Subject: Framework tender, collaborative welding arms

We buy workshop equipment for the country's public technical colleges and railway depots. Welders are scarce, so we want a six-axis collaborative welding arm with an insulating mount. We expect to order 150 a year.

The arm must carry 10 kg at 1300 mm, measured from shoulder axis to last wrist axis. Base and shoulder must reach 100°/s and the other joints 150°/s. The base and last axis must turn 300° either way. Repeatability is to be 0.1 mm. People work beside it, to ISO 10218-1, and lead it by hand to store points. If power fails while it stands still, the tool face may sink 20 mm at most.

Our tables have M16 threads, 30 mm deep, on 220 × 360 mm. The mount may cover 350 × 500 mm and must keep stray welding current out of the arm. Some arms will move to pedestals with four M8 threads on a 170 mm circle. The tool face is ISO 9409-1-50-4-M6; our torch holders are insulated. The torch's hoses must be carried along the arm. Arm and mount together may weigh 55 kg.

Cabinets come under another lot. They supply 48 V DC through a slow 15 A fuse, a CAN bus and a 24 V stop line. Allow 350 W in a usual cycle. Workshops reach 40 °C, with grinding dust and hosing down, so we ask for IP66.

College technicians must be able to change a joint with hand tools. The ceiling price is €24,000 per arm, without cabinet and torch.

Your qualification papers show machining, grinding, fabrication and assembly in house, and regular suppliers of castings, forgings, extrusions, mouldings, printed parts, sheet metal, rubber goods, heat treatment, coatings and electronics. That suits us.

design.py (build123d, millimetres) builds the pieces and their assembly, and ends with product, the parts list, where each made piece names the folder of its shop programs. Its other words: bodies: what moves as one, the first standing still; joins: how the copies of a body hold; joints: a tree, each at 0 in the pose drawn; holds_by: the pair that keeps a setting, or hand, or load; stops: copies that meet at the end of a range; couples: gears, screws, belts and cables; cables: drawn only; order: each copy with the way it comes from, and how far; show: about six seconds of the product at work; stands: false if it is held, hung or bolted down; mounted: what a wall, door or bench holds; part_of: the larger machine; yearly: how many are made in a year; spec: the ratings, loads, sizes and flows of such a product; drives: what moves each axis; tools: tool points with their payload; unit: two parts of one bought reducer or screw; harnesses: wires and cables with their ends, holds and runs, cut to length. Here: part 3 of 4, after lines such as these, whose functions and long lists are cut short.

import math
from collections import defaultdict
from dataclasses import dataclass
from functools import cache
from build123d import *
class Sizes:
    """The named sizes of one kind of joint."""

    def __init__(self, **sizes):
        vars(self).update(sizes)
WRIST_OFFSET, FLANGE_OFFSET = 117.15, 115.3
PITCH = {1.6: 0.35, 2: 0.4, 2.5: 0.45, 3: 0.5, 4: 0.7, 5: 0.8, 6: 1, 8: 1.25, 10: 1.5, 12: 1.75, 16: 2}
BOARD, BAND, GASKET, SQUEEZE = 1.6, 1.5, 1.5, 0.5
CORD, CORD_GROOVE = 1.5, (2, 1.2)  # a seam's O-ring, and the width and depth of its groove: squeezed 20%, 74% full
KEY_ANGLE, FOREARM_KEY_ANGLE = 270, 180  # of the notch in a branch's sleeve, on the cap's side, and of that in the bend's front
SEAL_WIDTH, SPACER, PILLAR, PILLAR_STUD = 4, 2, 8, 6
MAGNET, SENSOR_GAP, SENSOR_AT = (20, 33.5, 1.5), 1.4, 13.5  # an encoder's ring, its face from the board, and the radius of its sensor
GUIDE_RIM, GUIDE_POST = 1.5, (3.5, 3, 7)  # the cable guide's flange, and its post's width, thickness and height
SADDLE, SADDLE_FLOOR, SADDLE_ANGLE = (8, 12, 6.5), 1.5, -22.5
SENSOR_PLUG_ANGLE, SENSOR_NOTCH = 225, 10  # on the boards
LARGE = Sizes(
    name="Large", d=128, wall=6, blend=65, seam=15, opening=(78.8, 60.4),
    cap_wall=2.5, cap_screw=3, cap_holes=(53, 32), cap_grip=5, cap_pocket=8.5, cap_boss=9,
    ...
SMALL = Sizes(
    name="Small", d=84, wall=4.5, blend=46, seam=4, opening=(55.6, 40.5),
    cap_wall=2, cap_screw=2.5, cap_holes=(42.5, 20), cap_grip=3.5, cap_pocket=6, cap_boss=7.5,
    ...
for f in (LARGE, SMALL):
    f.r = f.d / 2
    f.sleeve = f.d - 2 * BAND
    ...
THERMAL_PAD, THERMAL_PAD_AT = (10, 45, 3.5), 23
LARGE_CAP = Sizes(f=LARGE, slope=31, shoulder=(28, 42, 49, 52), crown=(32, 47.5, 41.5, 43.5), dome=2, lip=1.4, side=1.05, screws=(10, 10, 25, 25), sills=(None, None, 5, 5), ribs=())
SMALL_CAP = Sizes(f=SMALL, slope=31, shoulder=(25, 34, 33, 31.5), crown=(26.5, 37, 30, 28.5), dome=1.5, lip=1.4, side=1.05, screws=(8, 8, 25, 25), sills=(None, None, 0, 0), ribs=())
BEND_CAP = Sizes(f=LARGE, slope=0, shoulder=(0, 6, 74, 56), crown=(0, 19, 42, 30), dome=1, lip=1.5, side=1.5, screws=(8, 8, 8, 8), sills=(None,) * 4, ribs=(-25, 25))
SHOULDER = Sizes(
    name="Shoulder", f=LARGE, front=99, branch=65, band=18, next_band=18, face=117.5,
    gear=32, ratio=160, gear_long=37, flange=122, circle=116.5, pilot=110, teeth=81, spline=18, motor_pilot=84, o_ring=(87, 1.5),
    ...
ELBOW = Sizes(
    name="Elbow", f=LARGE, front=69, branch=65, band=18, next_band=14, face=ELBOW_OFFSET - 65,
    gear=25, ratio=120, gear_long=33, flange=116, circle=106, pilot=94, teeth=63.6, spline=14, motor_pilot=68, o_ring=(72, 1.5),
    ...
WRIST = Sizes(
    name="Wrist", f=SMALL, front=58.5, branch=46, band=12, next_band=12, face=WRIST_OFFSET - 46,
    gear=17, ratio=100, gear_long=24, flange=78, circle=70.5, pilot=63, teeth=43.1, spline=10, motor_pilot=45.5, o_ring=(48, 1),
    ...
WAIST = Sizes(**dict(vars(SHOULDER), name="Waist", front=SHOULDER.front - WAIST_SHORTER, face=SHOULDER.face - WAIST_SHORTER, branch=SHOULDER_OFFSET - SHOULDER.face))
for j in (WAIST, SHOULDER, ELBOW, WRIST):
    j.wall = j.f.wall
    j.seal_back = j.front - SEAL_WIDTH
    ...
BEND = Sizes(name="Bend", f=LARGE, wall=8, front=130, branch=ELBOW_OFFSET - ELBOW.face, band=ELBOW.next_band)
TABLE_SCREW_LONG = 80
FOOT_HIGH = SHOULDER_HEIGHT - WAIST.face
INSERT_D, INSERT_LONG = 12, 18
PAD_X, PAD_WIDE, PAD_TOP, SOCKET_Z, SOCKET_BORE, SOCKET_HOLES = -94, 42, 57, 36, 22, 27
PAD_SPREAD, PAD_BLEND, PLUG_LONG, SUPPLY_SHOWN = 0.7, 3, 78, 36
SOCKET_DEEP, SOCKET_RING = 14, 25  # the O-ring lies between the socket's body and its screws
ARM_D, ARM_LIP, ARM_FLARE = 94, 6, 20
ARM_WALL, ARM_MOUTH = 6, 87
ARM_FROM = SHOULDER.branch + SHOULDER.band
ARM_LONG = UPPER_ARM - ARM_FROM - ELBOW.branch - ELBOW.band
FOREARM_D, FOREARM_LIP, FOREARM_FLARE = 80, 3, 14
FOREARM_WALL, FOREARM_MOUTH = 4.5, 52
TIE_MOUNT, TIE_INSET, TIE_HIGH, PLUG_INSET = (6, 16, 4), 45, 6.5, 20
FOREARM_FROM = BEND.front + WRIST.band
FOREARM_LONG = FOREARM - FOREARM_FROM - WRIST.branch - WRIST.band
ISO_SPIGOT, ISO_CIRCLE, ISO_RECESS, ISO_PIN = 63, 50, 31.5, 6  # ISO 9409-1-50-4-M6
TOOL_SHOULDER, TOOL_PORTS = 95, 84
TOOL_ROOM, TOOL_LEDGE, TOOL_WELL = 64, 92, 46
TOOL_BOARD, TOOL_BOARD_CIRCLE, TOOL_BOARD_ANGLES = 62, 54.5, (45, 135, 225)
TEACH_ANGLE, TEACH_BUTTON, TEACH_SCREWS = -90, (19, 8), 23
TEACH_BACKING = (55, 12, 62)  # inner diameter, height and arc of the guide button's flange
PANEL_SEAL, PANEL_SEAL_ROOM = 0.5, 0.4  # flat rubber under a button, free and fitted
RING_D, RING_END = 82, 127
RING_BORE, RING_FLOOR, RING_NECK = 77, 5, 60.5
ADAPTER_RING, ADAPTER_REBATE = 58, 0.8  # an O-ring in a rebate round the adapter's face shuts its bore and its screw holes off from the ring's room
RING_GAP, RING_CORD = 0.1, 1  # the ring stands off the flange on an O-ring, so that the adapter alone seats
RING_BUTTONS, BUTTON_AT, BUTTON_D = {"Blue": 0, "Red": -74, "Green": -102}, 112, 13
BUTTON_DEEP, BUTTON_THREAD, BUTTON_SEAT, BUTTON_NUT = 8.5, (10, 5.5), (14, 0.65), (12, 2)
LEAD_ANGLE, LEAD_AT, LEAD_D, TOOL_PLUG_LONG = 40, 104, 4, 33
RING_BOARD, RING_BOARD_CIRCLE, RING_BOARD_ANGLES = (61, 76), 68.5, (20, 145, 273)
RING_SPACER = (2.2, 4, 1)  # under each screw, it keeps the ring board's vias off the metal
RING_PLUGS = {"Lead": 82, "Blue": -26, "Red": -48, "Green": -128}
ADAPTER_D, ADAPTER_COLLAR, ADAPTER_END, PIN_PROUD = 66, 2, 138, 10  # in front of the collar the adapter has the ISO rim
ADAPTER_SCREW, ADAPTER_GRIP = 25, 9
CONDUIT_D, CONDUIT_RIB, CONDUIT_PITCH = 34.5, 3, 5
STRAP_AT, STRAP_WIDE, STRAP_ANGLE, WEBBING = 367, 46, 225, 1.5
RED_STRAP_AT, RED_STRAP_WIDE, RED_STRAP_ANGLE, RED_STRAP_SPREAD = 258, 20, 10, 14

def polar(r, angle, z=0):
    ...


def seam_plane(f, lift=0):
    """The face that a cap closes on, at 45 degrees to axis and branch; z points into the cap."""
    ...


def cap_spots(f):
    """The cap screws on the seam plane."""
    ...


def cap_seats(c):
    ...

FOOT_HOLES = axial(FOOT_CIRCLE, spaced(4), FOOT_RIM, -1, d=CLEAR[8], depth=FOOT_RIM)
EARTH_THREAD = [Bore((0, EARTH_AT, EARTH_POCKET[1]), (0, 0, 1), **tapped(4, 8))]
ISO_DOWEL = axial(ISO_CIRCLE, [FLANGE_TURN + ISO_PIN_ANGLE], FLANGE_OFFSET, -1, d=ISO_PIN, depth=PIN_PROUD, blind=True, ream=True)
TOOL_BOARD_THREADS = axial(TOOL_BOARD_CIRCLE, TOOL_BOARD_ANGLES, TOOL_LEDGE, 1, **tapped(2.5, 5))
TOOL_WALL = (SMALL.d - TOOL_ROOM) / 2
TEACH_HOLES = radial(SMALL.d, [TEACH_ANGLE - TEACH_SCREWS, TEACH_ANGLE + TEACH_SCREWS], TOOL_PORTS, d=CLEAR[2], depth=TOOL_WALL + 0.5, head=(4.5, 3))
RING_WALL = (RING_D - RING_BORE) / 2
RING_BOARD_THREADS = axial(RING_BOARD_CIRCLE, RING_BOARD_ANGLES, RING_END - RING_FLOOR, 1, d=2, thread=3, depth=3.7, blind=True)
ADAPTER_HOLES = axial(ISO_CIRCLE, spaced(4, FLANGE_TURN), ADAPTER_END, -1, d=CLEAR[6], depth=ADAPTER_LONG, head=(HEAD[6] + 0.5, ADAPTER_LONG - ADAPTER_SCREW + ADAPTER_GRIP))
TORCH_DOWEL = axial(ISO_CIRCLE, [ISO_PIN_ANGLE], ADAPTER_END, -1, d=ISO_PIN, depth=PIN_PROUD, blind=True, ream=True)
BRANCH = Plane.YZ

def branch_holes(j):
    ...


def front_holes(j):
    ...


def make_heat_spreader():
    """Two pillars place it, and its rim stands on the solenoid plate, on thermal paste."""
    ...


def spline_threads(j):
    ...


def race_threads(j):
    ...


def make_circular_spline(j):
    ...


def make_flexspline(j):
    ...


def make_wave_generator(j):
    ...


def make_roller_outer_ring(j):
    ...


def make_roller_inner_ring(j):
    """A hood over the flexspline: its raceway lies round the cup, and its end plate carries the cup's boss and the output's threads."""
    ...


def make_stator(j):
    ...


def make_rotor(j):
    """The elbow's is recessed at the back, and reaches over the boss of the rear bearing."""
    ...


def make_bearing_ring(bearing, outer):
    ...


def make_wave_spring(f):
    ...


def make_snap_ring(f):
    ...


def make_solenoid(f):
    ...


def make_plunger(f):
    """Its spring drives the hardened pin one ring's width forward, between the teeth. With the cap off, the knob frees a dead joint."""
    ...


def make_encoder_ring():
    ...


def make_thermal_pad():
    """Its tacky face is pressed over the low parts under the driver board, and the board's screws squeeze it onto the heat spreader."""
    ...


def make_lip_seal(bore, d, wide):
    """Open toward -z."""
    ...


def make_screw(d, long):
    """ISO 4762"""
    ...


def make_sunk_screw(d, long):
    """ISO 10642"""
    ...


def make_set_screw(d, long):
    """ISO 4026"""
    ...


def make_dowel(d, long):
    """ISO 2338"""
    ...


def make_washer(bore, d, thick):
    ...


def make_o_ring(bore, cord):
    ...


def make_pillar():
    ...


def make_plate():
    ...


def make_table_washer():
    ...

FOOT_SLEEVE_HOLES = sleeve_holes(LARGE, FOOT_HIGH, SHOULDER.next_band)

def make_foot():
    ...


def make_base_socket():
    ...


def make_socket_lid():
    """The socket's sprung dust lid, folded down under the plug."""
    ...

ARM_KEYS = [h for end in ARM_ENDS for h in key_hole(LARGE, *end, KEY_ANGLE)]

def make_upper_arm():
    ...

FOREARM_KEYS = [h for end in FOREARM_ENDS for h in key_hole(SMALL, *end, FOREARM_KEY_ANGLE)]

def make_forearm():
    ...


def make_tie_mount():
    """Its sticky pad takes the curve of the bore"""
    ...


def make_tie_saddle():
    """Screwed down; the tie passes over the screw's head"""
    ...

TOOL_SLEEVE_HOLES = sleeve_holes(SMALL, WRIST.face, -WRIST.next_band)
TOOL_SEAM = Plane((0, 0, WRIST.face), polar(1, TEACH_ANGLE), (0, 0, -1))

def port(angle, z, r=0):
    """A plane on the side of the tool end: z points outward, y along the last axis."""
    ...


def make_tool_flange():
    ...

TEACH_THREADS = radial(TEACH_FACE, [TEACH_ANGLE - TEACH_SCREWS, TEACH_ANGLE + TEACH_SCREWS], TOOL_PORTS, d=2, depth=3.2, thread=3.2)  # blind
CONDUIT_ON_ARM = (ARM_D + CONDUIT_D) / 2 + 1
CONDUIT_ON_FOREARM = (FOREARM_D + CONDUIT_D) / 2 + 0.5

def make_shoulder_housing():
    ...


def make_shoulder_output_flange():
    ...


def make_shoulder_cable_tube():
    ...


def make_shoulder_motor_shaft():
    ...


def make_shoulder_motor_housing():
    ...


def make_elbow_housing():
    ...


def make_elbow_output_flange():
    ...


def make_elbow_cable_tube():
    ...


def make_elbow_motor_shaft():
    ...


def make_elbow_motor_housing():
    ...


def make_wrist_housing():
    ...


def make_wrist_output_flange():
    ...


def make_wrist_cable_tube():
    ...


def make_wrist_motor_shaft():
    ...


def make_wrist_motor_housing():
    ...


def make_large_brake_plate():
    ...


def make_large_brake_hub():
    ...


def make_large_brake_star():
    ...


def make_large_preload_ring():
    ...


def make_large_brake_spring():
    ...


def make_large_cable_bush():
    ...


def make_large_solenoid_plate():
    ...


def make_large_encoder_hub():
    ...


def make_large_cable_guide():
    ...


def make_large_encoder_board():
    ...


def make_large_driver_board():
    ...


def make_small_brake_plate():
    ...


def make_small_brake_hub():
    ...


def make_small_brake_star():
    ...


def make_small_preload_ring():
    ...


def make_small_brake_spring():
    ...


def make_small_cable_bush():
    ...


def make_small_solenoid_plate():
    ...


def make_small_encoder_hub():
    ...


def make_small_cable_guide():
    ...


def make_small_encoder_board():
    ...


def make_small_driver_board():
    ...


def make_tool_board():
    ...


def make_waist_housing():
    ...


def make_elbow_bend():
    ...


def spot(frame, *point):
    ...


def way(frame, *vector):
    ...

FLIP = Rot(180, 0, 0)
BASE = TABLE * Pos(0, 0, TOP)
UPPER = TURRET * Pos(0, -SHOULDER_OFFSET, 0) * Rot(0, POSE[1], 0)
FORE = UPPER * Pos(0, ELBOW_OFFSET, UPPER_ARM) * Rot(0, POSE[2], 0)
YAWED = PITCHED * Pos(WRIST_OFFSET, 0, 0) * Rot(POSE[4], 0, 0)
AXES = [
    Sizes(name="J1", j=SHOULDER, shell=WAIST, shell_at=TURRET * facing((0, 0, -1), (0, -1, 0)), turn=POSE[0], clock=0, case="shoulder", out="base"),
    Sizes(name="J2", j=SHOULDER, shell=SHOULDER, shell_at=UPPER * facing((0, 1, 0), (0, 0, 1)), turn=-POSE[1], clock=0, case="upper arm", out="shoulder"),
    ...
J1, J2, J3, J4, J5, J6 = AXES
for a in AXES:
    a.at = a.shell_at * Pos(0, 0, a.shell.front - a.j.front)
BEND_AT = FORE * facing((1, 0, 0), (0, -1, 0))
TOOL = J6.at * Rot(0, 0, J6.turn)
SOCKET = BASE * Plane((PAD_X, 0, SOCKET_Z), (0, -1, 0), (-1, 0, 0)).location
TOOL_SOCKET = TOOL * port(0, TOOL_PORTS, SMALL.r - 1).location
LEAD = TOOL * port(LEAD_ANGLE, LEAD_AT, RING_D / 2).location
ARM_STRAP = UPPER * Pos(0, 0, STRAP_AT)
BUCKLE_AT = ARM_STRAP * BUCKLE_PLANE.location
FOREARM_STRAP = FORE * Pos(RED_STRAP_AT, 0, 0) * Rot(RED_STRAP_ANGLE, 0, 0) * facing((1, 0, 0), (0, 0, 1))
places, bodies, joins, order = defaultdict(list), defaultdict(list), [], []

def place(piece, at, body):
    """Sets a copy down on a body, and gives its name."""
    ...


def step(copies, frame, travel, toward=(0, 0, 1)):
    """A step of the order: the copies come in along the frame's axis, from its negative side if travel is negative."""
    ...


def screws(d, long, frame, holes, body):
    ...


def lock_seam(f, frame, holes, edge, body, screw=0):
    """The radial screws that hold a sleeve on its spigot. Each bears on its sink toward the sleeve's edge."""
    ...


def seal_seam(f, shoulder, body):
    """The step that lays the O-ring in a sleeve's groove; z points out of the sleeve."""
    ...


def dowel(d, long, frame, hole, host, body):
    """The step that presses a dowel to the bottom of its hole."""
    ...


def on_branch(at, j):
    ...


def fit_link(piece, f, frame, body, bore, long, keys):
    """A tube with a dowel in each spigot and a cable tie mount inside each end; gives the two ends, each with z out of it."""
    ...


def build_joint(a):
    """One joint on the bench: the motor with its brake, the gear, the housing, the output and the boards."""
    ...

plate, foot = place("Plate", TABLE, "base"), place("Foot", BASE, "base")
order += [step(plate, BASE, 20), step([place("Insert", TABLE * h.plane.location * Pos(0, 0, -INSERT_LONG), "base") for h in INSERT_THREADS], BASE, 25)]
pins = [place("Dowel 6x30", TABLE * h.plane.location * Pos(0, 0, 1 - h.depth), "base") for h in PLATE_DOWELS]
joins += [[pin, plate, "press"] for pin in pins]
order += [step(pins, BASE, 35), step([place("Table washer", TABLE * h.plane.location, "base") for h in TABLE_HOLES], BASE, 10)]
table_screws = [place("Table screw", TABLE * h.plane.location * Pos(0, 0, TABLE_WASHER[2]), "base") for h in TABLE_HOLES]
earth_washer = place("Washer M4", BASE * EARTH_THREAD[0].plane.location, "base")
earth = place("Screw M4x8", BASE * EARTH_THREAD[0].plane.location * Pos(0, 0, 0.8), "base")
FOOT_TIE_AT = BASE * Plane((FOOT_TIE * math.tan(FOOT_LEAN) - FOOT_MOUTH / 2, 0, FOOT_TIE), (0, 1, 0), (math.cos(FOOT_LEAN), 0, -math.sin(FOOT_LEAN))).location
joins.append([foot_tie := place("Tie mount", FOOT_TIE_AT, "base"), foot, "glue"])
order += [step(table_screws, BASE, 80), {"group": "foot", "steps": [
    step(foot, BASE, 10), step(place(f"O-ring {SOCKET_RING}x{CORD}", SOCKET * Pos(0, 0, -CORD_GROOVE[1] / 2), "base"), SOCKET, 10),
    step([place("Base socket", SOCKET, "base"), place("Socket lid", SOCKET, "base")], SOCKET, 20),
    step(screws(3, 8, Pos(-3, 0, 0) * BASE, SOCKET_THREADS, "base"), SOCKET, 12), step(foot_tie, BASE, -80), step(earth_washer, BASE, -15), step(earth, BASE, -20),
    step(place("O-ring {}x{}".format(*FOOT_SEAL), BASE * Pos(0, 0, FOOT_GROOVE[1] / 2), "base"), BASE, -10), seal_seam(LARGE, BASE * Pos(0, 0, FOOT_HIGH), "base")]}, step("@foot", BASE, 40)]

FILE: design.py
order += [step([place("Washer M8", BASE * h.plane.location, "base") for h in FOOT_HOLES], BASE, 80), step(screws(8, 35, BASE * Pos(0, 0, 1.6), FOOT_HOLES, "base"), BASE, 110)]

# The joints and links, from the base out
UP, SIDEWAYS = Vector(0, 0, 1), BRANCH.z_dir
build_joint(J1)
order.append(step("@J1", BASE, 30))
lock_seam(LARGE, BASE, FOOT_SLEEVE_HOLES, UP, "base", SHOULDER.radial_length)
build_joint(J2)
order.append(step("@J2", J2.at, -30))
lock_seam(LARGE, J1.shell_at, branch_holes(WAIST), SIDEWAYS, "shoulder", SHOULDER.radial_length)
arm_low, arm_high = fit_link("Upper arm", LARGE, UPPER * Pos(0, 0, ARM_FROM), "upper arm", ARM_D - 2 * ARM_WALL, ARM_LONG, ARM_KEYS)
lock_seam(LARGE, J2.at, branch_holes(SHOULDER), SIDEWAYS, "upper arm")
build_joint(J3)
order.append(step("@J3", UPPER, 30))
lock_seam(LARGE, J3.at, branch_holes(ELBOW), SIDEWAYS, "upper arm")
order += [{"group": "bend", "steps": [step(place("Elbow bend", BEND_AT, "forearm"), J3.at, 30), seal_seam(LARGE, on_branch(BEND_AT, BEND), "forearm"), seal_seam(SMALL, BEND_AT * Pos(0, 0, BEND.front), "forearm")]},
          step("@bend", J3.at, 30)]
lock_seam(LARGE, BEND_AT, branch_holes(BEND), SIDEWAYS, "forearm")
forearm_low, forearm_high = fit_link("Forearm", SMALL, BEND_AT * Pos(0, 0, FOREARM_FROM), "forearm", FOREARM_D - 2 * FOREARM_WALL, FOREARM_LONG, FOREARM_KEYS)
lock_seam(SMALL, BEND_AT, front_holes(BEND), UP, "forearm")
for a in (J4, J5, J6):
    build_joint(a)
    order.append(step("@" + a.name, a.at, -20, (1, 0, 0)))
    lock_seam(SMALL, a.at, branch_holes(WRIST), SIDEWAYS, a.case)

# The tool flange and the teaching ring
TOOL_BOARD_AT, RING_BOARD_AT = TOOL * Pos(0, 0, TOOL_LEDGE) * FLIP, TOOL * Pos(0, 0, RING_END - RING_FLOOR - RING_SPACER[2]) * FLIP
steps = [step(place("Tool flange", TOOL, "flange"), TOOL, 10), step(place("Tool board", TOOL_BOARD_AT, "flange"), TOOL, -40),
         step(screws(2.5, 6, TOOL * Pos(0, 0, -BOARD), TOOL_BOARD_THREADS[::2], "flange"), TOOL, -40),
         step([place("Tool socket", TOOL_SOCKET, "flange"), place("Tool socket seal", TOOL_SOCKET * FLIP, "flange")], TOOL_SOCKET, 15),
         {"put": [place(piece, TOOL, "flange") for piece in ("Guide button", "Guide gasket")], "path": [way(TOOL, polar(-12, TEACH_ANGLE)), way(TOOL, 0, 0, -35)]},
         seal_seam(SMALL, TOOL * TOOL_SEAM.location, "flange")]
steps += [step(screws(2, 10, TOOL, [h], "flange"), TOOL * h.plane.location, 15) for h in TEACH_HOLES]
TOOL_TIE_AT = TOOL * Rot(0, 0, TOOL_BOARD_ANGLES[1]) * Pos(TOOL_BOARD_CIRCLE / 2, 0, TOOL_LEDGE - BOARD - SPACER) * FLIP  # the board's middle screw holds the bus's saddle too, and the bore keeps that from turning
steps += [step(place("Spacer", TOOL_TIE_AT * Pos(0, 0, -SPACER), "flange"), TOOL, -40), step(tool_mount := place("Tie saddle", TOOL_TIE_AT, "flange"), TOOL, -40),
          step(tool_screw := place("Screw M2.5x10", TOOL_TIE_AT * Pos(0, 0, SADDLE_FLOOR), "flange"), TOOL, -40)]
order += [{"group": "tool flange", "steps": steps}, step("@tool flange", TOOL, 20)]
lock_seam(SMALL, TOOL, TOOL_SLEEVE_HOLES, -UP, "flange")
steps = [step(place("Teaching ring", TOOL, "flange"), TOOL, 10), step([place("Ring spacer", TOOL * h.plane.location, "flange") for h in RING_BOARD_THREADS], TOOL, -35),
         step(place("Ring board", RING_BOARD_AT, "flange"), TOOL, -35),
         step([place("Screw M2x5", RING_BOARD_AT * Pos(polar(RING_BOARD_CIRCLE / 2, -angle, BOARD)), "flange") for angle in RING_BOARD_ANGLES], TOOL, -35),
         step(place("Grommet", LEAD, "flange"), LEAD, 8)]
for colour, angle in RING_BUTTONS.items():
    at = TOOL * port(angle, BUTTON_AT, RING_D / 2 - BUTTON_SEAT[1] + PANEL_SEAL_ROOM).location
    nut = TOOL * port(angle, BUTTON_AT, math.sqrt(RING_BORE ** 2 - BUTTON_NUT[0] ** 2) / 2).location * Rot(0, 0, 30)
    steps += [step([place("Ring button", at, "flange"), place(colour + " key", at, "flange"), place("Button seal", at * FLIP, "flange")], at, 12),
              step(place("Button nut", nut, "flange"), at, -10)]
steps += [step(adapter := place("Torch adapter", TOOL, "flange"), TOOL, 30), dowel(ISO_PIN, 2 * PIN_PROUD, TOOL, *TORCH_DOWEL, adapter, "flange"),
          step(place(f"O-ring {ADAPTER_RING}x{RING_CORD}", TOOL * Pos(0, 0, FLANGE_OFFSET + ADAPTER_REBATE / 2), "flange"), TOOL, -35)]
joins += [["Teaching ring-1", adapter, "glue"], ["Plug latch-1", "Base socket-1", "snap"]]
order += [dowel(ISO_PIN, 2 * PIN_PROUD, TOOL, *ISO_DOWEL, "Tool flange-1", "flange"), step(place(f"O-ring {RING_BORE}x{RING_CORD}", TOOL * Pos(0, 0, TOOL_SHOULDER + 0.4 * RING_CORD), "flange"), TOOL, 60),
          {"group": "teaching ring", "steps": steps}, step("@teaching ring", TOOL, 60),
          step(screws(6, ADAPTER_SCREW, TOOL, ADAPTER_HOLES, "flange"), TOOL, 35), step(place("Tool plug", TOOL_SOCKET, "flange"), TOOL_SOCKET, 12)]

# Caps, bands, straps and the supply
for piece, c, at, body in [(a.j.f.name + " cap", LARGE_CAP if a.j.f is LARGE else SMALL_CAP, a.shell_at, a.case) for a in AXES] + [("Bend cap", BEND_CAP, BEND_AT, "forearm")]:
    seam = at * seam_plane(c.f).location
    order += [step(place(c.f.name + " gasket", seam, body), seam, 60), step(place(piece, seam, body), seam, 60),
              step([place(f"Screw M{c.f.cap_screw}x{long}", seam * Pos(u, v, seat), body) for (u, v), seat, long in zip(cap_spots(c.f), cap_seats(c), c.screws)], seam, 45)]
for piece, at, angle, host, body in [
        ("Wide band", BASE * Pos(0, 0, FOOT_HIGH), 0, foot, "base"), *(("Wide band", on_branch(a.shell_at, a.shell), KEY_ANGLE, a.housing, a.case) for a in (J1, J2, J3)),
        ("Elbow band", on_branch(BEND_AT, BEND), KEY_ANGLE, "Elbow bend-1", "forearm"), ("Small band", BEND_AT * Pos(0, 0, BEND.front), FOREARM_KEY_ANGLE, "Elbow bend-1", "forearm"),
        *(("Small band", on_branch(a.at, WRIST), KEY_ANGLE - 180 * (a is J4), a.housing, a.case) for a in (J4, J5, J6)),
        ("Small band", TOOL * Pos(0, 0, WRIST.face - WRIST.band), TEACH_ANGLE, "Tool flange-1", "flange")]:
    joins.append([name := place(piece, at * Rot(0, 0, angle), body), host, "glue"])  # by its sticky back; it peels off to bare the screws
    order.append({"put": [name], "in_place": "opened"})
order += [step(place("Buckle", BUCKLE_AT, "upper arm"), BUCKLE_AT, 10, (1, 0, 0)), {"put": [place("Arm strap", ARM_STRAP, "upper arm")], "in_place": "tied"},
          {"put": [place("Forearm strap", FOREARM_STRAP, "forearm")], "in_place": "tied"},
          step([place(piece, SOCKET, "base") for piece in ("Base plug", "Plug latch", "Plug lock")], SOCKET, 25)]
joins += [["Arm strap-1", "Buckle-1", "tie"], ["Arm strap-1", "Upper arm-1", "tie"], ["Forearm strap-1", "Forearm-1", "tie"]]  # one is buckled, the other closes by hook and loop

# ================================================================ wiring
# Rails:   48 V from the control box at the base socket: 7.3 A in a usual cycle, 15 A without end, 30 A for the 2 s of a full swing. The box holds a slow 15 A fuse and the clamp for braking energy.
#          AWG16 as far as the elbow; a slow 5 A fuse on its board guards the AWG22 to the wrist and the tool. Earth ends on a screw in the foot.
#          12 V, 1 A and 3.3 V, 0.1 A on each driver board, behind a 1 A fuse; 5 V, 0.15 A on each encoder board.
# Stop:    a brake is released only while the box holds STOP at 24 V and the joint's processor sends pulses. On a stop or a loss of mains the motors brake first, on their own energy;
#          the box keeps STOP up for that half second, so the pins drop on stars that are nearly at rest. A joint that already rests drops its pin at once.
# A joint: motor on the board's three half bridges (J3), both encoders on its SPI port (J4), brake solenoid on J5, 48 V on J1 and J2 (J8 to the wrist), CAN and STOP on J6 and J7.
#          Both encoders are absolute, with 18 bits a turn: the motor's commutates it, the output's gives the joint's angle, and the box keeps count of full turns.
# Tool:    socket on the tool board's J2, guide button on J3; the ring's three buttons reach inputs 1 to 3 through the ring board, the lead and the socket.
# Each bus is a finished, tested lead: its plugs pass the cable tube one after the other, and it is tied on both sides of its joint.
# Between those ties its fine-stranded PTFE wires lie loose, straight at the joint's zero, so that neither way of turning tightens a lay; only the CAN pair is twisted, with itself.
# Where a link parts from a joint, each half is tied on the bench, and the two are plugged together before the seam is closed.
# The plate keeps stray welding current in the table out of the arm, as the torch's insulating holder does at the other end.
harnesses, PARALLEL = [], "like sockets are in parallel, so either plug fits either"
POWER_NETS, SIGNAL_NETS = (("GND", "black"), ("+48V", "red")), (("CANH", "yellow"), ("CANL", "green"), ("STOP", "white"))
SENSOR_NETS = (("+12V", "red"), ("GND", "black"), ("SCK", "yellow"), ("MISO", "green"), ("MOSI", "grey"), ("CS_MOTOR", "blue"), ("CS_OUTPUT", "white"))
TOOL_NETS = (("+24V", "brown"), ("GND", "blue"), ("IN1", "white"), ("IN2", "black"), ("IN3", "grey"), ("IN4", "pink"), ("OUT1", "green"), ("OUT2", "yellow"))


def harness(name, after, a, b, via, wires):
    harnesses.append({"name": name, "after": after, "ends": {"a": a, "b": b}, "runs": [["a", *via, "b"]], "wires": wires})


def straight(nets, size, amps):
    """Wires from pin to like pin."""
    return [[net, f"a.{pin}", f"b.{pin}", f"{size} {colour}", amps] for pin, (net, colour) in enumerate(nets, 1)]


def leads(copy, frame, at, out, row, pitch, by="lead"):
    return {"on": copy, "by": by, "at": spot(frame, *at), "out": way(frame, *out), "row": way(frame, *row), "pitch": pitch}


def bus_end(board, power, signal, hold, tails, beyond=(), plus="+48V", **more):
    """One end of a bus: its two plugs, their tails to the hold, and points on the way from there."""
    return Sizes(plugs=[{"board": board, "ref": ref, **more} for ref in (power, signal)], hold=hold, tails=tails, beyond=list(beyond), plus=plus)


def tube_end(a, power="J1", **more):
    """Over the board to the guide's post, and down the cable tube."""
    f = a.j.f
    hold = {"tie": a.guide, "at": spot(a.board, 0, f.tie_at, BOARD + GUIDE_RIM + 2.7), "along": way(a.board, 0, 0, -1)}
    tails = [[f.cut[plug], spot(a.board, Vector(*f.plugs[plug], 0) / 2 + (0, 0, high))] for plug, high in (("tube" if power == "J1" else "wrist", f.loop), ("tube_signal", 16))]
    return bus_end(a.driver, power, "J6", hold, tails, [spot(a.board, 0, f.tie_at, -10), spot(a.at, 0, 0, a.j.output + f.floor + 2)], keyed=PARALLEL, **more)


def branch_end(a):
    """Over the board's edge to the saddle on the brake plate, where it is tied while the branch is open."""
    f = a.j.f
    hold = {"tie": a.saddle, "at": spot(a.saddle_at, 0, 0, SADDLE[2] + f.bundle / 2), "along": way(a.at, 0, 0, 1), "after": a.solenoid}
    edge = [spot(a.board, polar(f.driver_board / 2 + out, -SADDLE_ANGLE, high)) for out, high in ((-6, f.loop - 6), (6, 5))]
    return bus_end(a.driver, "J2", "J7", hold, [[f.cut[plug], spot(a.board, 10, f.plugs[plug][1], f.loop), *edge] for plug in ("branch", "branch_signal")], keyed=PARALLEL)


def bus(name, after, a, b, via, size, amps, signals=SIGNAL_NETS, **holds):
    """via: from one end's tie to the other's; without it, both ends share one tie."""
    ends, runs = {}, [["a_tie", via[0], *a.beyond, *via[1:], *b.beyond[::-1], "b_tie"]] if via else []
    for side, end, tie in (("a", a, "a_tie"), ("b", b, "b_tie" if via else "a_tie")):
        holds.setdefault(tie, end.hold)
        for kind, plug, tail in zip((side, side + "_signal"), end.plugs, end.tails):
            ends[kind] = plug
            runs.append([kind, *tail, tie] if kind == side else {"via": [kind, *tail, tie], "cover": "twisted"})
    nets = ("GND", a.plus if a.plus == b.plus else f"{a.plus}>{b.plus}")
    wires = [[net, f"a.{pin}", f"b.{pin}", f"{size} PTFE flex {colour}", amps] for pin, (net, (_, colour)) in enumerate(zip(nets, POWER_NETS), 1)]
    wires += [[net, f"a_signal.{pin}", f"b_signal.{pin}", f"AWG26 PTFE flex {colour}", 0.05] for pin, (net, colour) in enumerate(signals, 1)]
    harnesses.append({"name": name, "after": after, "ends": ends, "holds": holds, "runs": runs, "wires": wires})
    return harnesses[-1]


def braid(loom, start):
    """Sleeves the stretch of a bus that lies still in a link, from that hold on."""
    run = loom["runs"][0]
    k = run.index(start)
    loom["runs"][:1] = [run[:k + 1]] * bool(k) + [{"via": run[k:], "cover": "braid"}]


def slack(a, r):
    """From the saddle to the middle of the branch, in a loose turn that shares the twist."""
    f = a.j.f
    return [spot(a.shell_at * BRANCH.location, polar(r * share, angle, f.motor / 2 + SADDLE[2])) for angle, share in ((140, 1), (70, 1), (0, 1), (-70, 0.8), (-140, 0.3))]


def part_at(a, end, mate, size, amps):
    """The joint's own lead, from its board by its saddle to two plug pairs that lie across the link's mouth. Gives the link's side of them."""
    f, name = a.j.f, a.name + " lead"
    pairs = (("XT30" if f is LARGE else "Micro-Fit 2", "", 1), ("Micro-Fit 3", "_signal", -1))
    points = lambda side, *rows: [spot(end.at, x * end.r, side * y * end.r, z - PLUG_INSET) for x, y, z in rows]
    plugs = lambda out, other: [{"by": by, "at": points(side, (0, 0.2, 0))[0], "out": way(end.at, out, 0, 0), "row": way(end.at, 0, 0, 1), "body": a.case, "mates": other + kind} for by, kind, side in pairs]
    leaving = spot(a.saddle_at, 5, 18, SADDLE[2] + 8)
    own = Sizes(plugs=plugs(-1, mate), hold=None, tails=[[f.cut["lead"], *points(side, (-0.65, 0.2, 12), (-0.1, 0.2, 28)), leaving] for *_, side in pairs], plus="+48V")
    bus(name, a.solenoid, branch_end(a), own, [], size, amps)
    return Sizes(plugs=plugs(1, name + ".b"), hold=end.hold, tails=[[f.cut["link"], *points(side, (0.8, 0.45, 2), (0.2, 0.75, 6), (-0.7, 0.6, -2))] for *_, side in pairs], beyond=[], plus="+48V")


for a in AXES:
    j, f = a.j, a.j.f
    edge, sensor, encoder = f.driver_board / 2, Vector(polar(f.sensor_plug, SENSOR_PLUG_ANGLE)), Vector(f.plugs["encoder"])
    bow = [(edge, 0, f.driver_at + 8), (edge + 14, 0, -8)] if f is LARGE else [(edge - 1, 0, f.driver_at + 3), (edge - 1, 0, f.driver_at - f.support_back), (edge + 2.5, 0, 0), (edge, 0, f.loop)]
    harness(a.name + " motor", a.solenoid, leads(a.stator, a.at, (f.stator / 2 - 1.5, 0, j.stack[0] - j.end_turns / 2), (1, 0, 0), (0, 1, 0), f.notch / 4), {"board": a.driver, "ref": "J3", "fitted_in_place": True},
            [f.cut["motor"], *(spot(a.board, *p) for p in bow)], straight(zip("UVW", ("red", "white", "black")), "AWG16 silicone" if f is LARGE else "AWG22 PTFE", j.amps))
    harness(a.name + " encoders", a.solenoid, {"board": a.encoder, "ref": "J1"}, {"board": a.driver, "ref": "J4"},
            [f.cut["encoders"], spot(a.board, sensor + (0, 0, 6)), spot(a.board, (sensor + encoder) / 2 + (0, 0, 14))], straight(SENSOR_NETS, "AWG30 PTFE", 0.07))
    harness(a.name + " brake", a.solenoid, leads(a.solenoid, a.at, (f.solenoid[0] / 2 - 0.8 - f.solenoid_at, 0, j.rear + f.support_back - f.solenoid[1]), (0, 0, -1), (0, 1, 0), 1.5), {"board": a.driver, "ref": "J5"},
            [f.cut["brake"], spot(a.board, f.plugs["brake"][0] - 3, 0, 13)], straight((("+12V", "red"), ("BRAKE", "blue")), "AWG28 PTFE", 0.17))

# The socket's three heavy poles lie in one row, its three light ones in another.
socket = Sizes(plugs=[dict(leads("Base socket-1", SOCKET, (0, y, -SOCKET_DEEP), (0, 0, -1), (1, 0, 0), pitch, "solder"), after=earth) for y, pitch in ((-3, 5), (4, 3))], tails=[[46], [45]], beyond=[], plus="+48V",
               hold={"tie": foot_tie, "at": spot(FOOT_TIE_AT, 0, 0, TIE_HIGH), "along": way(FOOT_TIE_AT, 0, 1, 0), "after": earth})
base = bus("Base bus", "@J1", socket, tube_end(J1), [350, *(spot(BASE, *p) for p in ((-38, -20, 70), (0, -40, 56), (28, -20, 40), (8, 0, 44)))], "AWG16", 15)
base["ends"]["earth"] = {"on": earth, "by": "ring M4", "at": spot(BASE, *EARTH_THREAD[0].at), "out": (0, -1, 0), "row": (0, 0, -1), "after": earth}
base["runs"].append(["a", 120, spot(BASE, -50, 2, SOCKET_Z - 6), spot(BASE, -25, 12, 18), spot(BASE, -3, 34, 8), "earth"])
base["wires"].append(["PE", "a.3", "earth.1", "2.5 mm2 silicone green-yellow"])
bus("Shoulder bus", "@J2", branch_end(J1), tube_end(J2), [335, *slack(J1, 32)], "AWG16", 15)
braid(bus("Upper arm bus", arm_high.mount, part_at(J2, arm_low, "Upper arm bus.a", "AWG16", 15), part_at(J3, arm_high, "Upper arm bus.b", "AWG16", 15), [360], "AWG16", 15), "a_tie")
braid(bus("Forearm bus", "@forearm", tube_end(J3, "J8", plus="WRIST"), part_at(J4, forearm_high, "Forearm bus.b", "AWG22", 5), [380, spot(BEND_AT, 10, 0, 20), "low", 283], "AWG22", 5, low=forearm_low.hold), "low")
bus("Wrist 1 bus", "@J5", branch_end(J5), tube_end(J4), [205, *slack(J5, 19)], "AWG22", 5)
bus("Wrist 2 bus", "@J6", branch_end(J6), tube_end(J5), [205, *slack(J6, 19)], "AWG22", 5)
tool_tie = {"tie": tool_mount, "at": spot(TOOL_TIE_AT, 0, 0, SADDLE[2] + SMALL.bundle / 2), "along": way(TOOL_TIE_AT, 0, 1, 0), "after": tool_screw}
bus("Tool bus", "@tool flange", tube_end(J6), bus_end("Tool board-1", "J1", "J4", tool_tie, [[33], [22]], after=tool_screw),
    [220, *(spot(TOOL, polar(r, angle, z)) for r, angle, z in ((7, 220, 79), (18, 260, 76), (23, 330, 75), (24, 30, 75), (26, 85, 78)))], "AWG22", 0.35, SIGNAL_NETS[:2])

on_tool_board = lambda *points: [spot(TOOL_BOARD_AT, *p) for p in points]
harness("Tool socket", "Guide button-1", leads("Tool socket-1", TOOL_SOCKET, (0, 0, -TOOL_WALL), (0, 0, -1), (1, 0, 0), 0.85), {"board": "Tool board-1", "ref": "J2"},
        [39, *on_tool_board((20, -2, 11), (12, -10, 17))], straight(TOOL_NETS, "AWG28 PTFE", 0.5))
harness("Guide button", "Guide button-1", leads("Guide button-1", TOOL * port(TEACH_ANGLE, TOOL_PORTS).location, (0, 0, TEACH_BACKING[0] / 2), (0, 0, -1), (1, 0, 0), 1.5), {"board": "Tool board-1", "ref": "J3"},
        [33, *on_tool_board((1, 19, 11), (5, 10, 14))], straight((("GUIDE", "white"), ("GND", "black")), "AWG30 PTFE", 0.01))
for k, (colour, angle) in enumerate(RING_BUTTONS.items(), 1):
    side = math.copysign(1, RING_PLUGS[colour] - angle)
    harness(colour + " button", "Ring button-3", leads(f"Ring button-{k}", TOOL * port(angle, BUTTON_AT).location, (3 * side, 0, RING_BOARD_CIRCLE / 2), (side, 0, 0), (0, 1, 0), 1),
            {"board": "Ring board-1", "ref": f"J{k + 1}", "keyed": "each lead reaches its own socket only"}, [16], straight((("+24V", "brown"), (f"KEY{k}", colour.lower())), "AWG30 PTFE", 0.01))

harnesses += [
    {"name": "Ring lead", "after": "Tool plug-1",
     "ends": {"plug": {"on": "Tool socket-1", "drawn": "Tool plug-1", "by": "M8 8", "at": spot(TOOL_SOCKET, 0, 0, TOOL_PLUG_LONG), "out": way(TOOL_SOCKET, 0, 0, 1)},
              "strip": {"by": "strip", "body": "flange", "at": spot(LEAD, 0, 0, -RING_WALL - 1), "along": way(LEAD, 0, 0, -1)}, "b": {"board": "Ring board-1", "ref": "J1", "fitted_in_place": True, "after": "Ring button-3"}},
     "holds": {"grommet": {"by": "Grommet-1", "at": spot(LEAD, 0, 0, 1), "along": way(LEAD, 0, 0, -1), "after": "Ring button-3"}},
     "runs": [["plug", 108, spot(YAWED, -70, 54, -88), "grommet", RING_WALL + 2, "strip", 36, spot(TOOL, polar(34.5, LEAD_ANGLE + 22, LEAD_AT + 1)), "b"]],
     "cables": [{"kind": "5x0.08 flex cable black", "d": LEAD_D, "from": "plug", "to": "strip", "cores": [[net, str(pin), str(pin), colour, 0.01] for pin, (net, colour) in enumerate(TOOL_NETS[:5], 1)]}],
     "wires": [[net, f"strip.{pin}", f"b.{pin}", "AWG28 PTFE " + colour, 0.01] for pin, (net, colour) in enumerate(TOOL_NETS[:5], 1)]},
    {"name": "Supply cable",
     "ends": {"plug": {"on": "Base socket-1", "drawn": "Base plug-1", "by": "push-pull 6", "amps": 25, "mm2": 2.5, "at": spot(SOCKET, 0, 0, PLUG_LONG), "out": way(SOCKET, 0, 0, 1)},
              "box": {"by": "open", "at": spot(SOCKET, 0, 0, PLUG_LONG + SUPPLY_SHOWN), "out": way(SOCKET, 0, 0, -1)}},
     "runs": [["plug", SUPPLY_SHOWN, "box"]],
     "cables": [{"kind": "6x2.5 hybrid robot cable with a screened twisted pair red", "d": 14, "from": "plug", "to": "box",  # the 120 ohm pair's screen is earthed in the box
                 "cores": [[net, str(pin), str(pin), colour, 15 * (pin < 3)] for pin, (net, colour) in enumerate([*POWER_NETS, ("PE", "green-yellow"), *((net, colour + " 0.34 mm2") for net, colour in SIGNAL_NETS)], 1)]}]},
]

# The conduit for a torch's hose package. No torch is fitted, so it is empty and both its ends are free.
# Strapped on, it keeps the elbow to its working side; the joints' ranges are those of the bare arm
ALONG_ARM = [(-316, -231, -187), (-256, -196, -67), (-198, -170, 17), (-138, -137, 87), (-82, -98, 154), (-42, -64, 234), (-38, -54, 318), polar(CONDUIT_ON_ARM, STRAP_ANGLE, STRAP_AT),
             (-61, -29, 411), (-87, -10, 459), (-122, 19, 511), (-149, 63, 547), (-159, 118, 573), (-142, 172, 588)]
ALONG_FOREARM = [(-88, 70, -28), (0, 88, -6), (70, 84, 14), (135, 65, 33), (200, 28, 52), (RED_STRAP_AT, *polar(CONDUIT_ON_FOREARM, 90 + RED_STRAP_ANGLE)[:2]),
                 (315, -50, 63), (374, -110, 72), (433, -203, 79), (452, -285, 66), (452, -344, 48), (438, -394, 21), (426, -428, -3)]
CONDUIT_WAY = Edge.make_spline([spot(UPPER, *p) for p in ALONG_ARM] + [spot(FORE, *p) for p in ALONG_FOREARM])


def conduit(spacing, r):
    """Points along the conduit's middle, or at the radius r along its rib. It passes from link to link on the elbow's axis."""
    long, side, points, bodies_on = CONDUIT_WAY.length, Vector(1, 0, 0), [], []
    for k in range(int(long / spacing) + 1):
        at, ahead = CONDUIT_WAY @ (k * spacing / long), CONDUIT_WAY % (k * spacing / long)
        side = (side - ahead * side.dot(ahead)).normalized()
        points.append(at + side.rotate(Axis((0, 0, 0), ahead), 360 * k * spacing / CONDUIT_PITCH) * r)
        x, _, z = Plane(FORE).to_local_coords(at)
        bodies_on.append("forearm" if x > 0 and z > -LARGE.d else "upper arm")
    return [[body, [round(v, 1) for v in p], [round(v, 2) for v in (after - before).normalized()]]
            for body, before, p, after in zip(bodies_on, points[:1] + points, points, points[1:] + points[-1:])]

# ================================================================ bill of materials
WHITE, DARK, CAP_GREY = "#d9d6cc paint", "#3d3d3e paint", "#4b4b4c plastic"
pieces = {}


def made(name, material, finish, **more):
    pieces[name] = {"folder": name.lower().replace(" ", "_"), "material": material, "finish": finish, **more}


def bought(name, what, finish=None, grams=None, holes=(), threads=(), **more):
    tapped_in = [thread(False, h.d, h.at, Vector(h.at) + Vector(h.way) * h.thread) for h in holes]
    words = {"finish": finish, "grams": grams, "threads": tapped_in + list(threads), **more}
    pieces[name] = {"bought": what, **{key: value for key, value in words.items() if value}}


def thread(male, d, start, end, pitch=None):
    start, end = ((0, 0, p) if isinstance(p, (int, float)) else tuple(p) for p in (start, end))
    return {"male": male, "d": d, "pitch": pitch or PITCH[d], "from": start, "to": end}


made("Plate", "phenolic laminate", "#5c2a1f plastic")
made("Foot", "aluminium A356", WHITE)
made("Upper arm", "aluminium A356", DARK)
made("Waist housing", "aluminium A356", WHITE)
made("Elbow bend", "aluminium A356", WHITE)
made("Bend cap", "ABS", CAP_GREY)
made("Forearm", "aluminium A356", DARK)
made("Tool flange", "aluminium 6061-T6", "aluminium")
made("Teaching ring", "aluminium 6061-T6", "black paint")
made("Torch adapter", "aluminium 6061-T6", "aluminium")
made("Tool board", "FR4", "green plastic")
made("Ring board", "FR4", "green plastic")
for name in ("Wide band", "Elbow band", "Small band"):
    made(name, "rubber EPDM", "black rubber")
for j in (SHOULDER, ELBOW, WRIST):
    made(j.name + " housing", "aluminium A356", WHITE)
    made(j.name + " output flange", "alloy steel 42CrMo4", "nickel")
    made(j.name + " cable tube", "alloy steel 42CrMo4", "steel")
    made(j.name + " motor shaft", "alloy steel 42CrMo4", "steel")
    made(j.name + " motor housing", "aluminium 6061-T6", "aluminium")
    # The gear sets have the catalogue's sizes, ratios and ratings; the thin bearing round the cup, the ground pilots and the thin lip seals are made to order
    gear = f"strain wave reducer size {j.gear}, {j.ratio}:1, cup type, cup {j.cup} long, hollow, with crossed roller output bearing, {j.life} N m nominal, {j.rated} N m on average, {j.peak} N m peak"
    motor = f"frameless brushless motor {j.f.stator} x {j.stator_long}, 48 V, {j.torque[0]} N m at {j.amps} A rms, {j.torque[1]} N m peak, Ke {j.emf} Vpk/krpm, {j.winding[0]} ohm, {j.winding[1]} mH"
    for (piece, what, finish, holes), grams in zip((
            ("circular spline", gear, "blackened steel", spline_threads(j)), ("flexspline", gear, "steel", ()), ("wave generator", gear, "steel", ()),
            ("roller bearing outer ring", gear, "steel", ()), ("roller bearing inner ring", gear, "steel", race_threads(j)),
            ("stator", motor, "copper", ()), ("rotor", motor, "blackened steel", ())), j.grams):
        bought(f"{j.name} {piece}", what, finish, grams, holes, material="steel")

for f in (LARGE, SMALL):
    made(f.name + " cap", "ABS", CAP_GREY)  # printed outside: "Prop the arm before you pull the brake knob"
    made(f.name + " gasket", "foam", "black rubber")  # closed-cell EPDM
    made(f.name + " brake plate", "aluminium 6061-T6", "aluminium")
    for piece in ("brake hub", "brake star", "preload ring"):
        made(f"{f.name} {piece}", "alloy steel 42CrMo4", "steel")
    made(f.name + " brake spring", "spring steel", "steel")
    made(f.name + " cable bush", "acetal (POM)", "white plastic")
    made(f.name + " solenoid plate", "stainless steel 304", "stainless steel")
    made(f.name + " encoder hub", "aluminium 6061-T6", "aluminium")
    made(f.name + " cable guide", "PA12", "white plastic")
    made(f.name + " encoder board", "FR4", "green plastic")
    made(f.name + " driver board", "FR4", "green plastic")
    what = "tubular solenoid actuator {} x {}, 12 V 2 W, spring extended, with a {} mm locking pin of 58 HRC and a release knob".format(*f.solenoid, f.plunger)
    bought(f.name + " solenoid", what, "zinc steel", material="steel", threads=[thread(True, f.solenoid_thread, f.support_back, f.plate_back, 0.75)])
    bought(f.name + " plunger", what, "steel", material="steel")
    bought(f.name + " wave spring", f"wave spring washer for bearing {f.front_bearing[0]}, 2 mm free height", "blackened steel", material="spring steel", flexible=True)
    bought(f.name + " snap ring", f"circlip without lugs for bores, SB {f.rear_bearing[2]}", "blackened steel", material="spring steel", flexible=True)
    for piece in ("motor encoder ring", "output encoder ring"):
        bought(f"{f.name} {piece}", "encoder magnet ring {} x {} x {}, nonius tracks of 32 and 31 pole pairs on a steel back".format(*MAGNET), "dark grey plastic", material="steel")
    bought(f.name + " lip seal", f"rotary lip seal {f.spigot} x {f.seal} x {SEAL_WIDTH}", "black rubber", material="rubber NBR")
    for piece, size in (("shaft seal", f.shaft_seal), ("tube seal", f.tube_seal)):
        bought(f"{f.name} {piece}", "rotary lip seal {} x {} x {}".format(*size), "black rubber", material="rubber NBR")
made("Heat spreader", "aluminium 6061-T6", "aluminium")
bought("Thermal pad", "thermal gap pad {} x {} x {}, 6 W/mK, very soft, insulating, tacky on one face".format(*THERMAL_PAD), "grey plastic", 5, material="silicone")
for piece in places:
    kind, _, size = piece.rpartition(" ")
    if kind in (standards := {"Screw": "ISO4762", "Sunk screw": "ISO10642", "Set screw": "ISO4026", "Dowel": "ISO2338", "Washer": "ISO7089", "O-ring": "ORING"}):
        bought(piece, f"{standards[kind]} {size}", {"O-ring": None, "Dowel": "stainless steel"}.get(kind, "zinc steel"))
    elif kind.startswith("Bearing"):
        bought(piece, kind.upper() if kind[-4:] in ("6802", "6803", "6805") else "ball " + kind.lower() + " 2Z", "steel", material="steel")
bought("Table screw", f"ISO4762 M16x{TABLE_SCREW_LONG}", "chrome", hosted=True)
bought("Table washer", "heavy washer DIN 6340 17 x 45 x 6", "chrome", material="steel")
bought("Insert", f"threaded insert M8 in M{INSERT_D} x {INSERT_LONG}", "steel", material="steel", threads=[thread(True, INSERT_D, INSERT_LONG, 0), thread(False, 8, INSERT_LONG, 0)])
bought("Spacer", f"spacer 2.7 x 5 x {SPACER}", "white plastic", material="PA6")
bought("Ring spacer", "spacer {} x {} x {}".format(*RING_SPACER), "white plastic", material="PA6")
bought("Pillar", f"hexagon pillar M2.5 x {PILLAR}, male and female", "brass", material="brass", threads=[thread(True, 2.5, 0, -PILLAR_STUD), thread(False, 2.5, PILLAR, PILLAR - 5.5)])
for name, finish, grams in (("Base socket", "black plastic", 30), ("Socket lid", "#c8202c plastic", 5)):
    bought(name, "flanged power and signal socket with sprung lid, 3 poles of 25 A and 3 of 5 A, IP67", finish, grams, material="PA6")
for name, finish, grams in (("Base plug", "#232427 plastic", 55), ("Plug latch", "chrome", 8), ("Plug lock", "#c8202c plastic", 1)):
    bought(name, "latching power and signal plug, 3 poles of 25 A and 3 of 5 A, IP67", finish, grams, material="PA6")
bought("Tool socket", "M8 panel socket, 8 poles, IP67, with panel seal and potted leads", "chrome", 8, threads=[thread(True, 8, 0, -TOOL_WALL, 1), thread(True, 8, 2, 9, 1)], material="brass")
bought("Tool socket seal", pieces["Tool socket"]["bought"], "black rubber", material="rubber NBR")
bought("Tool plug", "M8 cable plug, 8 poles", "black plastic", 10, threads=[thread(False, 8, 2, 9, 1)], material="PA6")
bought("Guide button", "sealed oblong key switch 24 V 50 mA, with leads", "dark grey plastic", 6, TEACH_THREADS, material="PA6")
bought("Guide gasket", pieces["Guide button"]["bought"], "black rubber", material="rubber NBR")
for name, finish in (("Ring button", "chrome"), ("Blue key", "#3aa0b8 plastic"), ("Red key", "#b3141e plastic"), ("Green key", "#4cc0a0 plastic")):
    bought(name, "sealed metal push button M10, 24 V 50 mA, with leads", finish, 1 + 3 * (name == "Ring button"), threads=[thread(True, BUTTON_THREAD[0], 0, -BUTTON_THREAD[1], 0.75)] * (name == "Ring button"))
bought("Button seal", pieces["Ring button"]["bought"], "black rubber", material="rubber NBR")
bought("Button nut", "thin panel nut M10 x 0.75", "chrome", threads=[thread(False, BUTTON_THREAD[0], 0, -BUTTON_NUT[1], 0.75)], material="brass")
bought("Tie saddle", "screw-on cable tie mount {} x {}, heat stabilised".format(*SADDLE), "white plastic", material="PA6")
bought("Tie mount", "self-adhesive cable tie mount {} x {}".format(*TIE_MOUNT), "white plastic", material="PA6")
bought("Grommet", f"cable grommet {LEAD_D} x {LEAD_D + 3}", "black rubber", material="rubber NBR")
bought("Arm strap", f"webbing strap {STRAP_WIDE} mm", "#1c1c1d plastic", 40, material="fabric")
bought("Buckle", f"strap buckle {STRAP_WIDE} mm", "chrome", 45, material="zinc")
bought("Forearm strap", f"hook and loop strap {RED_STRAP_WIDE} mm", "#c41e32 plastic", 10, material="fabric")

if __name__ == "__main__":
    assembly = Compound(children=[
        *[at * make_plate() for at in places["Plate"]],  # Plate
        *[at * make_foot() for at in places["Foot"]],  # Foot
        *[at * make_washer(8, INSERT_D, INSERT_LONG) for at in places["Insert"]],  # Insert
        *[at * make_dowel(6, 30) for at in places["Dowel 6x30"]],  # Dowel 6x30
        *[at * make_table_washer() for at in places["Table washer"]],  # Table washer
        *[at * make_screw(16, TABLE_SCREW_LONG) for at in places["Table screw"]],  # Table screw
        *[at * make_washer(4.3, 9, 0.8) for at in places["Washer M4"]],  # Washer M4
        *[at * make_screw(4, 8) for at in places["Screw M4x8"]],  # Screw M4x8
        *[at * make_tie_mount() for at in places["Tie mount"]],  # Tie mount
        *[at * make_o_ring(SOCKET_RING, CORD) for at in places["O-ring 25x1.5"]],  # O-ring 25x1.5
        *[at * make_base_socket() for at in places["Base socket"]],  # Base socket
        *[at * make_socket_lid() for at in places["Socket lid"]],  # Socket lid
        *[at * make_screw(3, 8) for at in places["Screw M3x8"]],  # Screw M3x8
        *[at * make_o_ring(150, 2.5) for at in places["O-ring 150x2.5"]],  # O-ring 150x2.5
        *[at * make_washer(8.4, 16, 1.6) for at in places["Washer M8"]],  # Washer M8
        *[at * make_screw(8, 35) for at in places["Screw M8x35"]],  # Screw M8x35
        *[at * make_flexspline(SHOULDER) for at in places["Shoulder flexspline"]],  # Shoulder flexspline
        *[at * make_wave_generator(SHOULDER) for at in places["Shoulder wave generator"]],  # Shoulder wave generator
        *[at * make_circular_spline(SHOULDER) for at in places["Shoulder circular spline"]],  # Shoulder circular spline
        *[at * make_roller_outer_ring(SHOULDER) for at in places["Shoulder roller bearing outer ring"]],  # Shoulder roller bearing outer ring
        *[at * make_roller_inner_ring(SHOULDER) for at in places["Shoulder roller bearing inner ring"]],  # Shoulder roller bearing inner ring
        *[at * make_shoulder_motor_shaft() for at in places["Shoulder motor shaft"]],  # Shoulder motor shaft
        *[at * make_shoulder_motor_housing() for at in places["Shoulder motor housing"]],  # Shoulder motor housing
        *[at * make_bearing_ring(LARGE.front_bearing, False) for at in places["Bearing 6806 inner"]],  # Bearing 6806 inner
        *[at * make_bearing_ring(LARGE.front_bearing, True) for at in places["Bearing 6806 outer"]],  # Bearing 6806 outer
        *[at * make_o_ring(*SHOULDER.o_ring) for at in places["O-ring 87x1.5"]],  # O-ring 87x1.5
        *[at * make_o_ring(*ELBOW.o_ring) for at in places["O-ring 72x1.5"]],  # O-ring 72x1.5
        *[at * make_stator(SHOULDER) for at in places["Shoulder stator"]],  # Shoulder stator
        *[at * make_rotor(SHOULDER) for at in places["Shoulder rotor"]],  # Shoulder rotor
        *[at * make_large_brake_plate() for at in places["Large brake plate"]],  # Large brake plate
        *[at * make_bearing_ring(LARGE.rear_bearing, False) for at in places["Bearing 6805 inner"]],  # Bearing 6805 inner
        *[at * make_bearing_ring(LARGE.rear_bearing, True) for at in places["Bearing 6805 outer"]],  # Bearing 6805 outer
        *[at * make_wave_spring(LARGE) for at in places["Large wave spring"]],  # Large wave spring
        *[at * make_snap_ring(LARGE) for at in places["Large snap ring"]],  # Large snap ring
        *[at * make_large_brake_hub() for at in places["Large brake hub"]],  # Large brake hub
        *[at * make_large_brake_star() for at in places["Large brake star"]],  # Large brake star
        *[at * make_large_preload_ring() for at in places["Large preload ring"]],  # Large preload ring
        *[at * make_large_brake_spring() for at in places["Large brake spring"]],  # Large brake spring
        *[at * make_screw(2.5, 10) for at in places["Screw M2.5x10"]],  # Screw M2.5x10
        *[at * make_screw(2.5, 8) for at in places["Screw M2.5x8"]],  # Screw M2.5x8
        *[at * make_large_solenoid_plate() for at in places["Large solenoid plate"]],  # Large solenoid plate
        *[at * make_screw(4, 25) for at in places["Screw M4x25"]],  # Screw M4x25
        *[at * make_waist_housing() for at in places["Waist housing"]],  # Waist housing
        *[at * make_lip_seal(LARGE.spigot, LARGE.seal, SEAL_WIDTH) for at in places["Large lip seal"]],  # Large lip seal
        *[at * make_lip_seal(*LARGE.shaft_seal) for at in places["Large shaft seal"]],  # Large shaft seal
        *[at * make_lip_seal(*LARGE.tube_seal) for at in places["Large tube seal"]],  # Large tube seal
        *[at * make_shoulder_output_flange() for at in places["Shoulder output flange"]],  # Shoulder output flange
        *[at * make_shoulder_cable_tube() for at in places["Shoulder cable tube"]],  # Shoulder cable tube
        *[at * make_large_cable_bush() for at in places["Large cable bush"]],  # Large cable bush
        *[at * make_dowel(5, 12) for at in places["Dowel 5x12"]],  # Dowel 5x12
        *[at * make_screw(4, 12) for at in places["Screw M4x12"]],  # Screw M4x12
        *[at * make_screw(5, 12) for at in places["Screw M5x12"]],  # Screw M5x12
        *[at * make_screw(3, 12) for at in places["Screw M3x12"]],  # Screw M3x12
        *[at * make_o_ring(LARGE.seam_ring, CORD) for at in places["O-ring 108x1.5"]],  # O-ring 108x1.5
        *[at * make_dowel(*LARGE.key) for at in places["Dowel 4x10"]],  # Dowel 4x10
        *[at * make_bearing_ring(SMALL.front_bearing, False) for at in places["Bearing 6803 inner"]],  # Bearing 6803 inner
        *[at * make_bearing_ring(SMALL.front_bearing, True) for at in places["Bearing 6803 outer"]],  # Bearing 6803 outer
        *[at * make_encoder_ring() for at in places["Large motor encoder ring"]],  # Large motor encoder ring
        *[at * make_encoder_ring() for at in places["Large output encoder ring"]],  # Large output encoder ring
        *[at * make_large_encoder_hub() for at in places["Large encoder hub"]],  # Large encoder hub
        *[at * make_large_cable_guide() for at in places["Large cable guide"]],  # Large cable guide
        *[at * make_large_encoder_board() for at in places["Large encoder board"]],  # Large encoder board
        *[at * make_large_driver_board() for at in places["Large driver board"]],  # Large driver board
        *[at * make_heat_spreader() for at in places["Heat spreader"]],  # Heat spreader
        *[at * make_thermal_pad() for at in places["Thermal pad"]],  # Thermal pad
        *[at * make_washer(2.7, 5, SPACER) for at in places["Spacer"]],  # Spacer
        *[at * make_pillar() for at in places["Pillar"]],  # Pillar
        *[at * make_set_screw(2, 3) for at in places["Set screw M2x3"]],  # Set screw M2x3
        *[at * make_tie_saddle() for at in places["Tie saddle"]],  # Tie saddle
        *[at * make_screw(2.5, 6) for at in places["Screw M2.5x6"]],  # Screw M2.5x6
        *[at * make_solenoid(LARGE) for at in places["Large solenoid"]],  # Large solenoid
        *[at * make_plunger(LARGE) for at in places["Large plunger"]],  # Large plunger
        *[at * make_sunk_screw(5, 10) for at in places["Sunk screw M5x10"]],  # Sunk screw M5x10
        *[at * make_sunk_screw(5, 12) for at in places["Sunk screw M5x12"]],  # Sunk screw M5x12
        *[at * make_shoulder_housing() for at in places["Shoulder housing"]],  # Shoulder housing
        *[at * make_upper_arm() for at in places["Upper arm"]],  # Upper arm
        *[at * make_flexspline(ELBOW) for at in places["Elbow flexspline"]],  # Elbow flexspline
        *[at * make_wave_generator(ELBOW) for at in places["Elbow wave generator"]],  # Elbow wave generator
        *[at * make_circular_spline(ELBOW) for at in places["Elbow circular spline"]],  # Elbow circular spline
        *[at * make_roller_outer_ring(ELBOW) for at in places["Elbow roller bearing outer ring"]],  # Elbow roller bearing outer ring
        *[at * make_roller_inner_ring(ELBOW) for at in places["Elbow roller bearing inner ring"]],  # Elbow roller bearing inner ring
        *[at * make_elbow_motor_shaft() for at in places["Elbow motor shaft"]],  # Elbow motor shaft
        *[at * make_elbow_motor_housing() for at in places["Elbow motor housing"]],  # Elbow motor housing
        *[at * make_stator(ELBOW) for at in places["Elbow stator"]],  # Elbow stator
        *[at * make_rotor(ELBOW) for at in places["Elbow rotor"]],  # Elbow rotor
        *[at * make_screw(4, 65) for at in places["Screw M4x65"]],  # Screw M4x65
        *[at * make_elbow_housing() for at in places["Elbow housing"]],  # Elbow housing
        *[at * make_elbow_output_flange() for at in places["Elbow output flange"]],  # Elbow output flange
        *[at * make_elbow_cable_tube() for at in places["Elbow cable tube"]],  # Elbow cable tube
        *[at * make_elbow_bend() for at in places["Elbow bend"]],  # Elbow bend
        *[at * make_forearm() for at in places["Forearm"]],  # Forearm
        *[at * make_o_ring(SMALL.seam_ring, CORD) for at in places["O-ring 66x1.5"]],  # O-ring 66x1.5
        *[at * make_dowel(*SMALL.key) for at in places["Dowel 3x8"]],  # Dowel 3x8
        *[at * make_sunk_screw(4, 8) for at in places["Sunk screw M4x8"]],  # Sunk screw M4x8
        *[at * make_flexspline(WRIST) for at in places["Wrist flexspline"]],  # Wrist flexspline
        *[at * make_wave_generator(WRIST) for at in places["Wrist wave generator"]],  # Wrist wave generator
        *[at * make_circular_spline(WRIST) for at in places["Wrist circular spline"]],  # Wrist circular spline
        *[at * make_roller_outer_ring(WRIST) for at in places["Wrist roller bearing outer ring"]],  # Wrist roller bearing outer ring
        *[at * make_roller_inner_ring(WRIST) for at in places["Wrist roller bearing inner ring"]],  # Wrist roller bearing inner ring
        *[at * make_wrist_motor_shaft() for at in places["Wrist motor shaft"]],  # Wrist motor shaft
        *[at * make_wrist_motor_housing() for at in places["Wrist motor housing"]],  # Wrist motor housing
        *[at * make_screw(2, 5) for at in places["Screw M2x5"]],  # Screw M2x5
        *[at * make_o_ring(*WRIST.o_ring) for at in places["O-ring 48x1"]],  # O-ring 48x1
        *[at * make_stator(WRIST) for at in places["Wrist stator"]],  # Wrist stator
        *[at * make_rotor(WRIST) for at in places["Wrist rotor"]],  # Wrist rotor
        *[at * make_small_brake_plate() for at in places["Small brake plate"]],  # Small brake plate
        *[at * make_bearing_ring(SMALL.rear_bearing, False) for at in places["Bearing 6802 inner"]],  # Bearing 6802 inner
        *[at * make_bearing_ring(SMALL.rear_bearing, True) for at in places["Bearing 6802 outer"]],  # Bearing 6802 outer
        *[at * make_wave_spring(SMALL) for at in places["Small wave spring"]],  # Small wave spring
        *[at * make_snap_ring(SMALL) for at in places["Small snap ring"]],  # Small snap ring
        *[at * make_small_brake_hub() for at in places["Small brake hub"]],  # Small brake hub
        *[at * make_small_brake_star() for at in places["Small brake star"]],  # Small brake star
        *[at * make_small_preload_ring() for at in places["Small preload ring"]],  # Small preload ring
        *[at * make_small_brake_spring() for at in places["Small brake spring"]],  # Small brake spring
        *[at * make_screw(1.6, 8) for at in places["Screw M1.6x8"]],  # Screw M1.6x8
        *[at * make_small_solenoid_plate() for at in places["Small solenoid plate"]],  # Small solenoid plate
        *[at * make_screw(3, 50) for at in places["Screw M3x50"]],  # Screw M3x50
        *[at * make_wrist_housing() for at in places["Wrist housing"]],  # Wrist housing
        *[at * make_lip_seal(SMALL.spigot, SMALL.seal, SEAL_WIDTH) for at in places["Small lip seal"]],  # Small lip seal
        *[at * make_lip_seal(*SMALL.shaft_seal) for at in places["Small shaft seal"]],  # Small shaft seal
        *[at * make_lip_seal(*SMALL.tube_seal) for at in places["Small tube seal"]],  # Small tube seal
        *[at * make_wrist_output_flange() for at in places["Wrist output flange"]],  # Wrist output flange
        *[at * make_wrist_cable_tube() for at in places["Wrist cable tube"]],  # Wrist cable tube
        *[at * make_small_cable_bush() for at in places["Small cable bush"]],  # Small cable bush
        *[at * make_screw(3, 10) for at in places["Screw M3x10"]],  # Screw M3x10
        *[at * make_bearing_ring(SMALL.tube_bearing, False) for at in places["Bearing 6700 inner"]],  # Bearing 6700 inner
        *[at * make_bearing_ring(SMALL.tube_bearing, True) for at in places["Bearing 6700 outer"]],  # Bearing 6700 outer
        *[at * make_encoder_ring() for at in places["Small motor encoder ring"]],  # Small motor encoder ring
        *[at * make_encoder_ring() for at in places["Small output encoder ring"]],  # Small output encoder ring
        *[at * make_small_encoder_hub() for at in places["Small encoder hub"]],  # Small encoder hub
        *[at * make_small_cable_guide() for at in places["Small cable guide"]],  # Small cable guide
        *[at * make_small_encoder_board() for at in places["Small encoder board"]],  # Small encoder board
        *[at * make_small_driver_board() for at in places["Small driver board"]],  # Small driver board
        *[at * make_solenoid(SMALL) for at in places["Small solenoid"]],  # Small solenoid
        *[at * make_plunger(SMALL) for at in places["Small plunger"]],  # Small plunger
        *[at * make_tool_flange() for at in places["Tool flange"]],  # Tool flange
        *[at * make_tool_board() for at in places["Tool board"]],  # Tool board
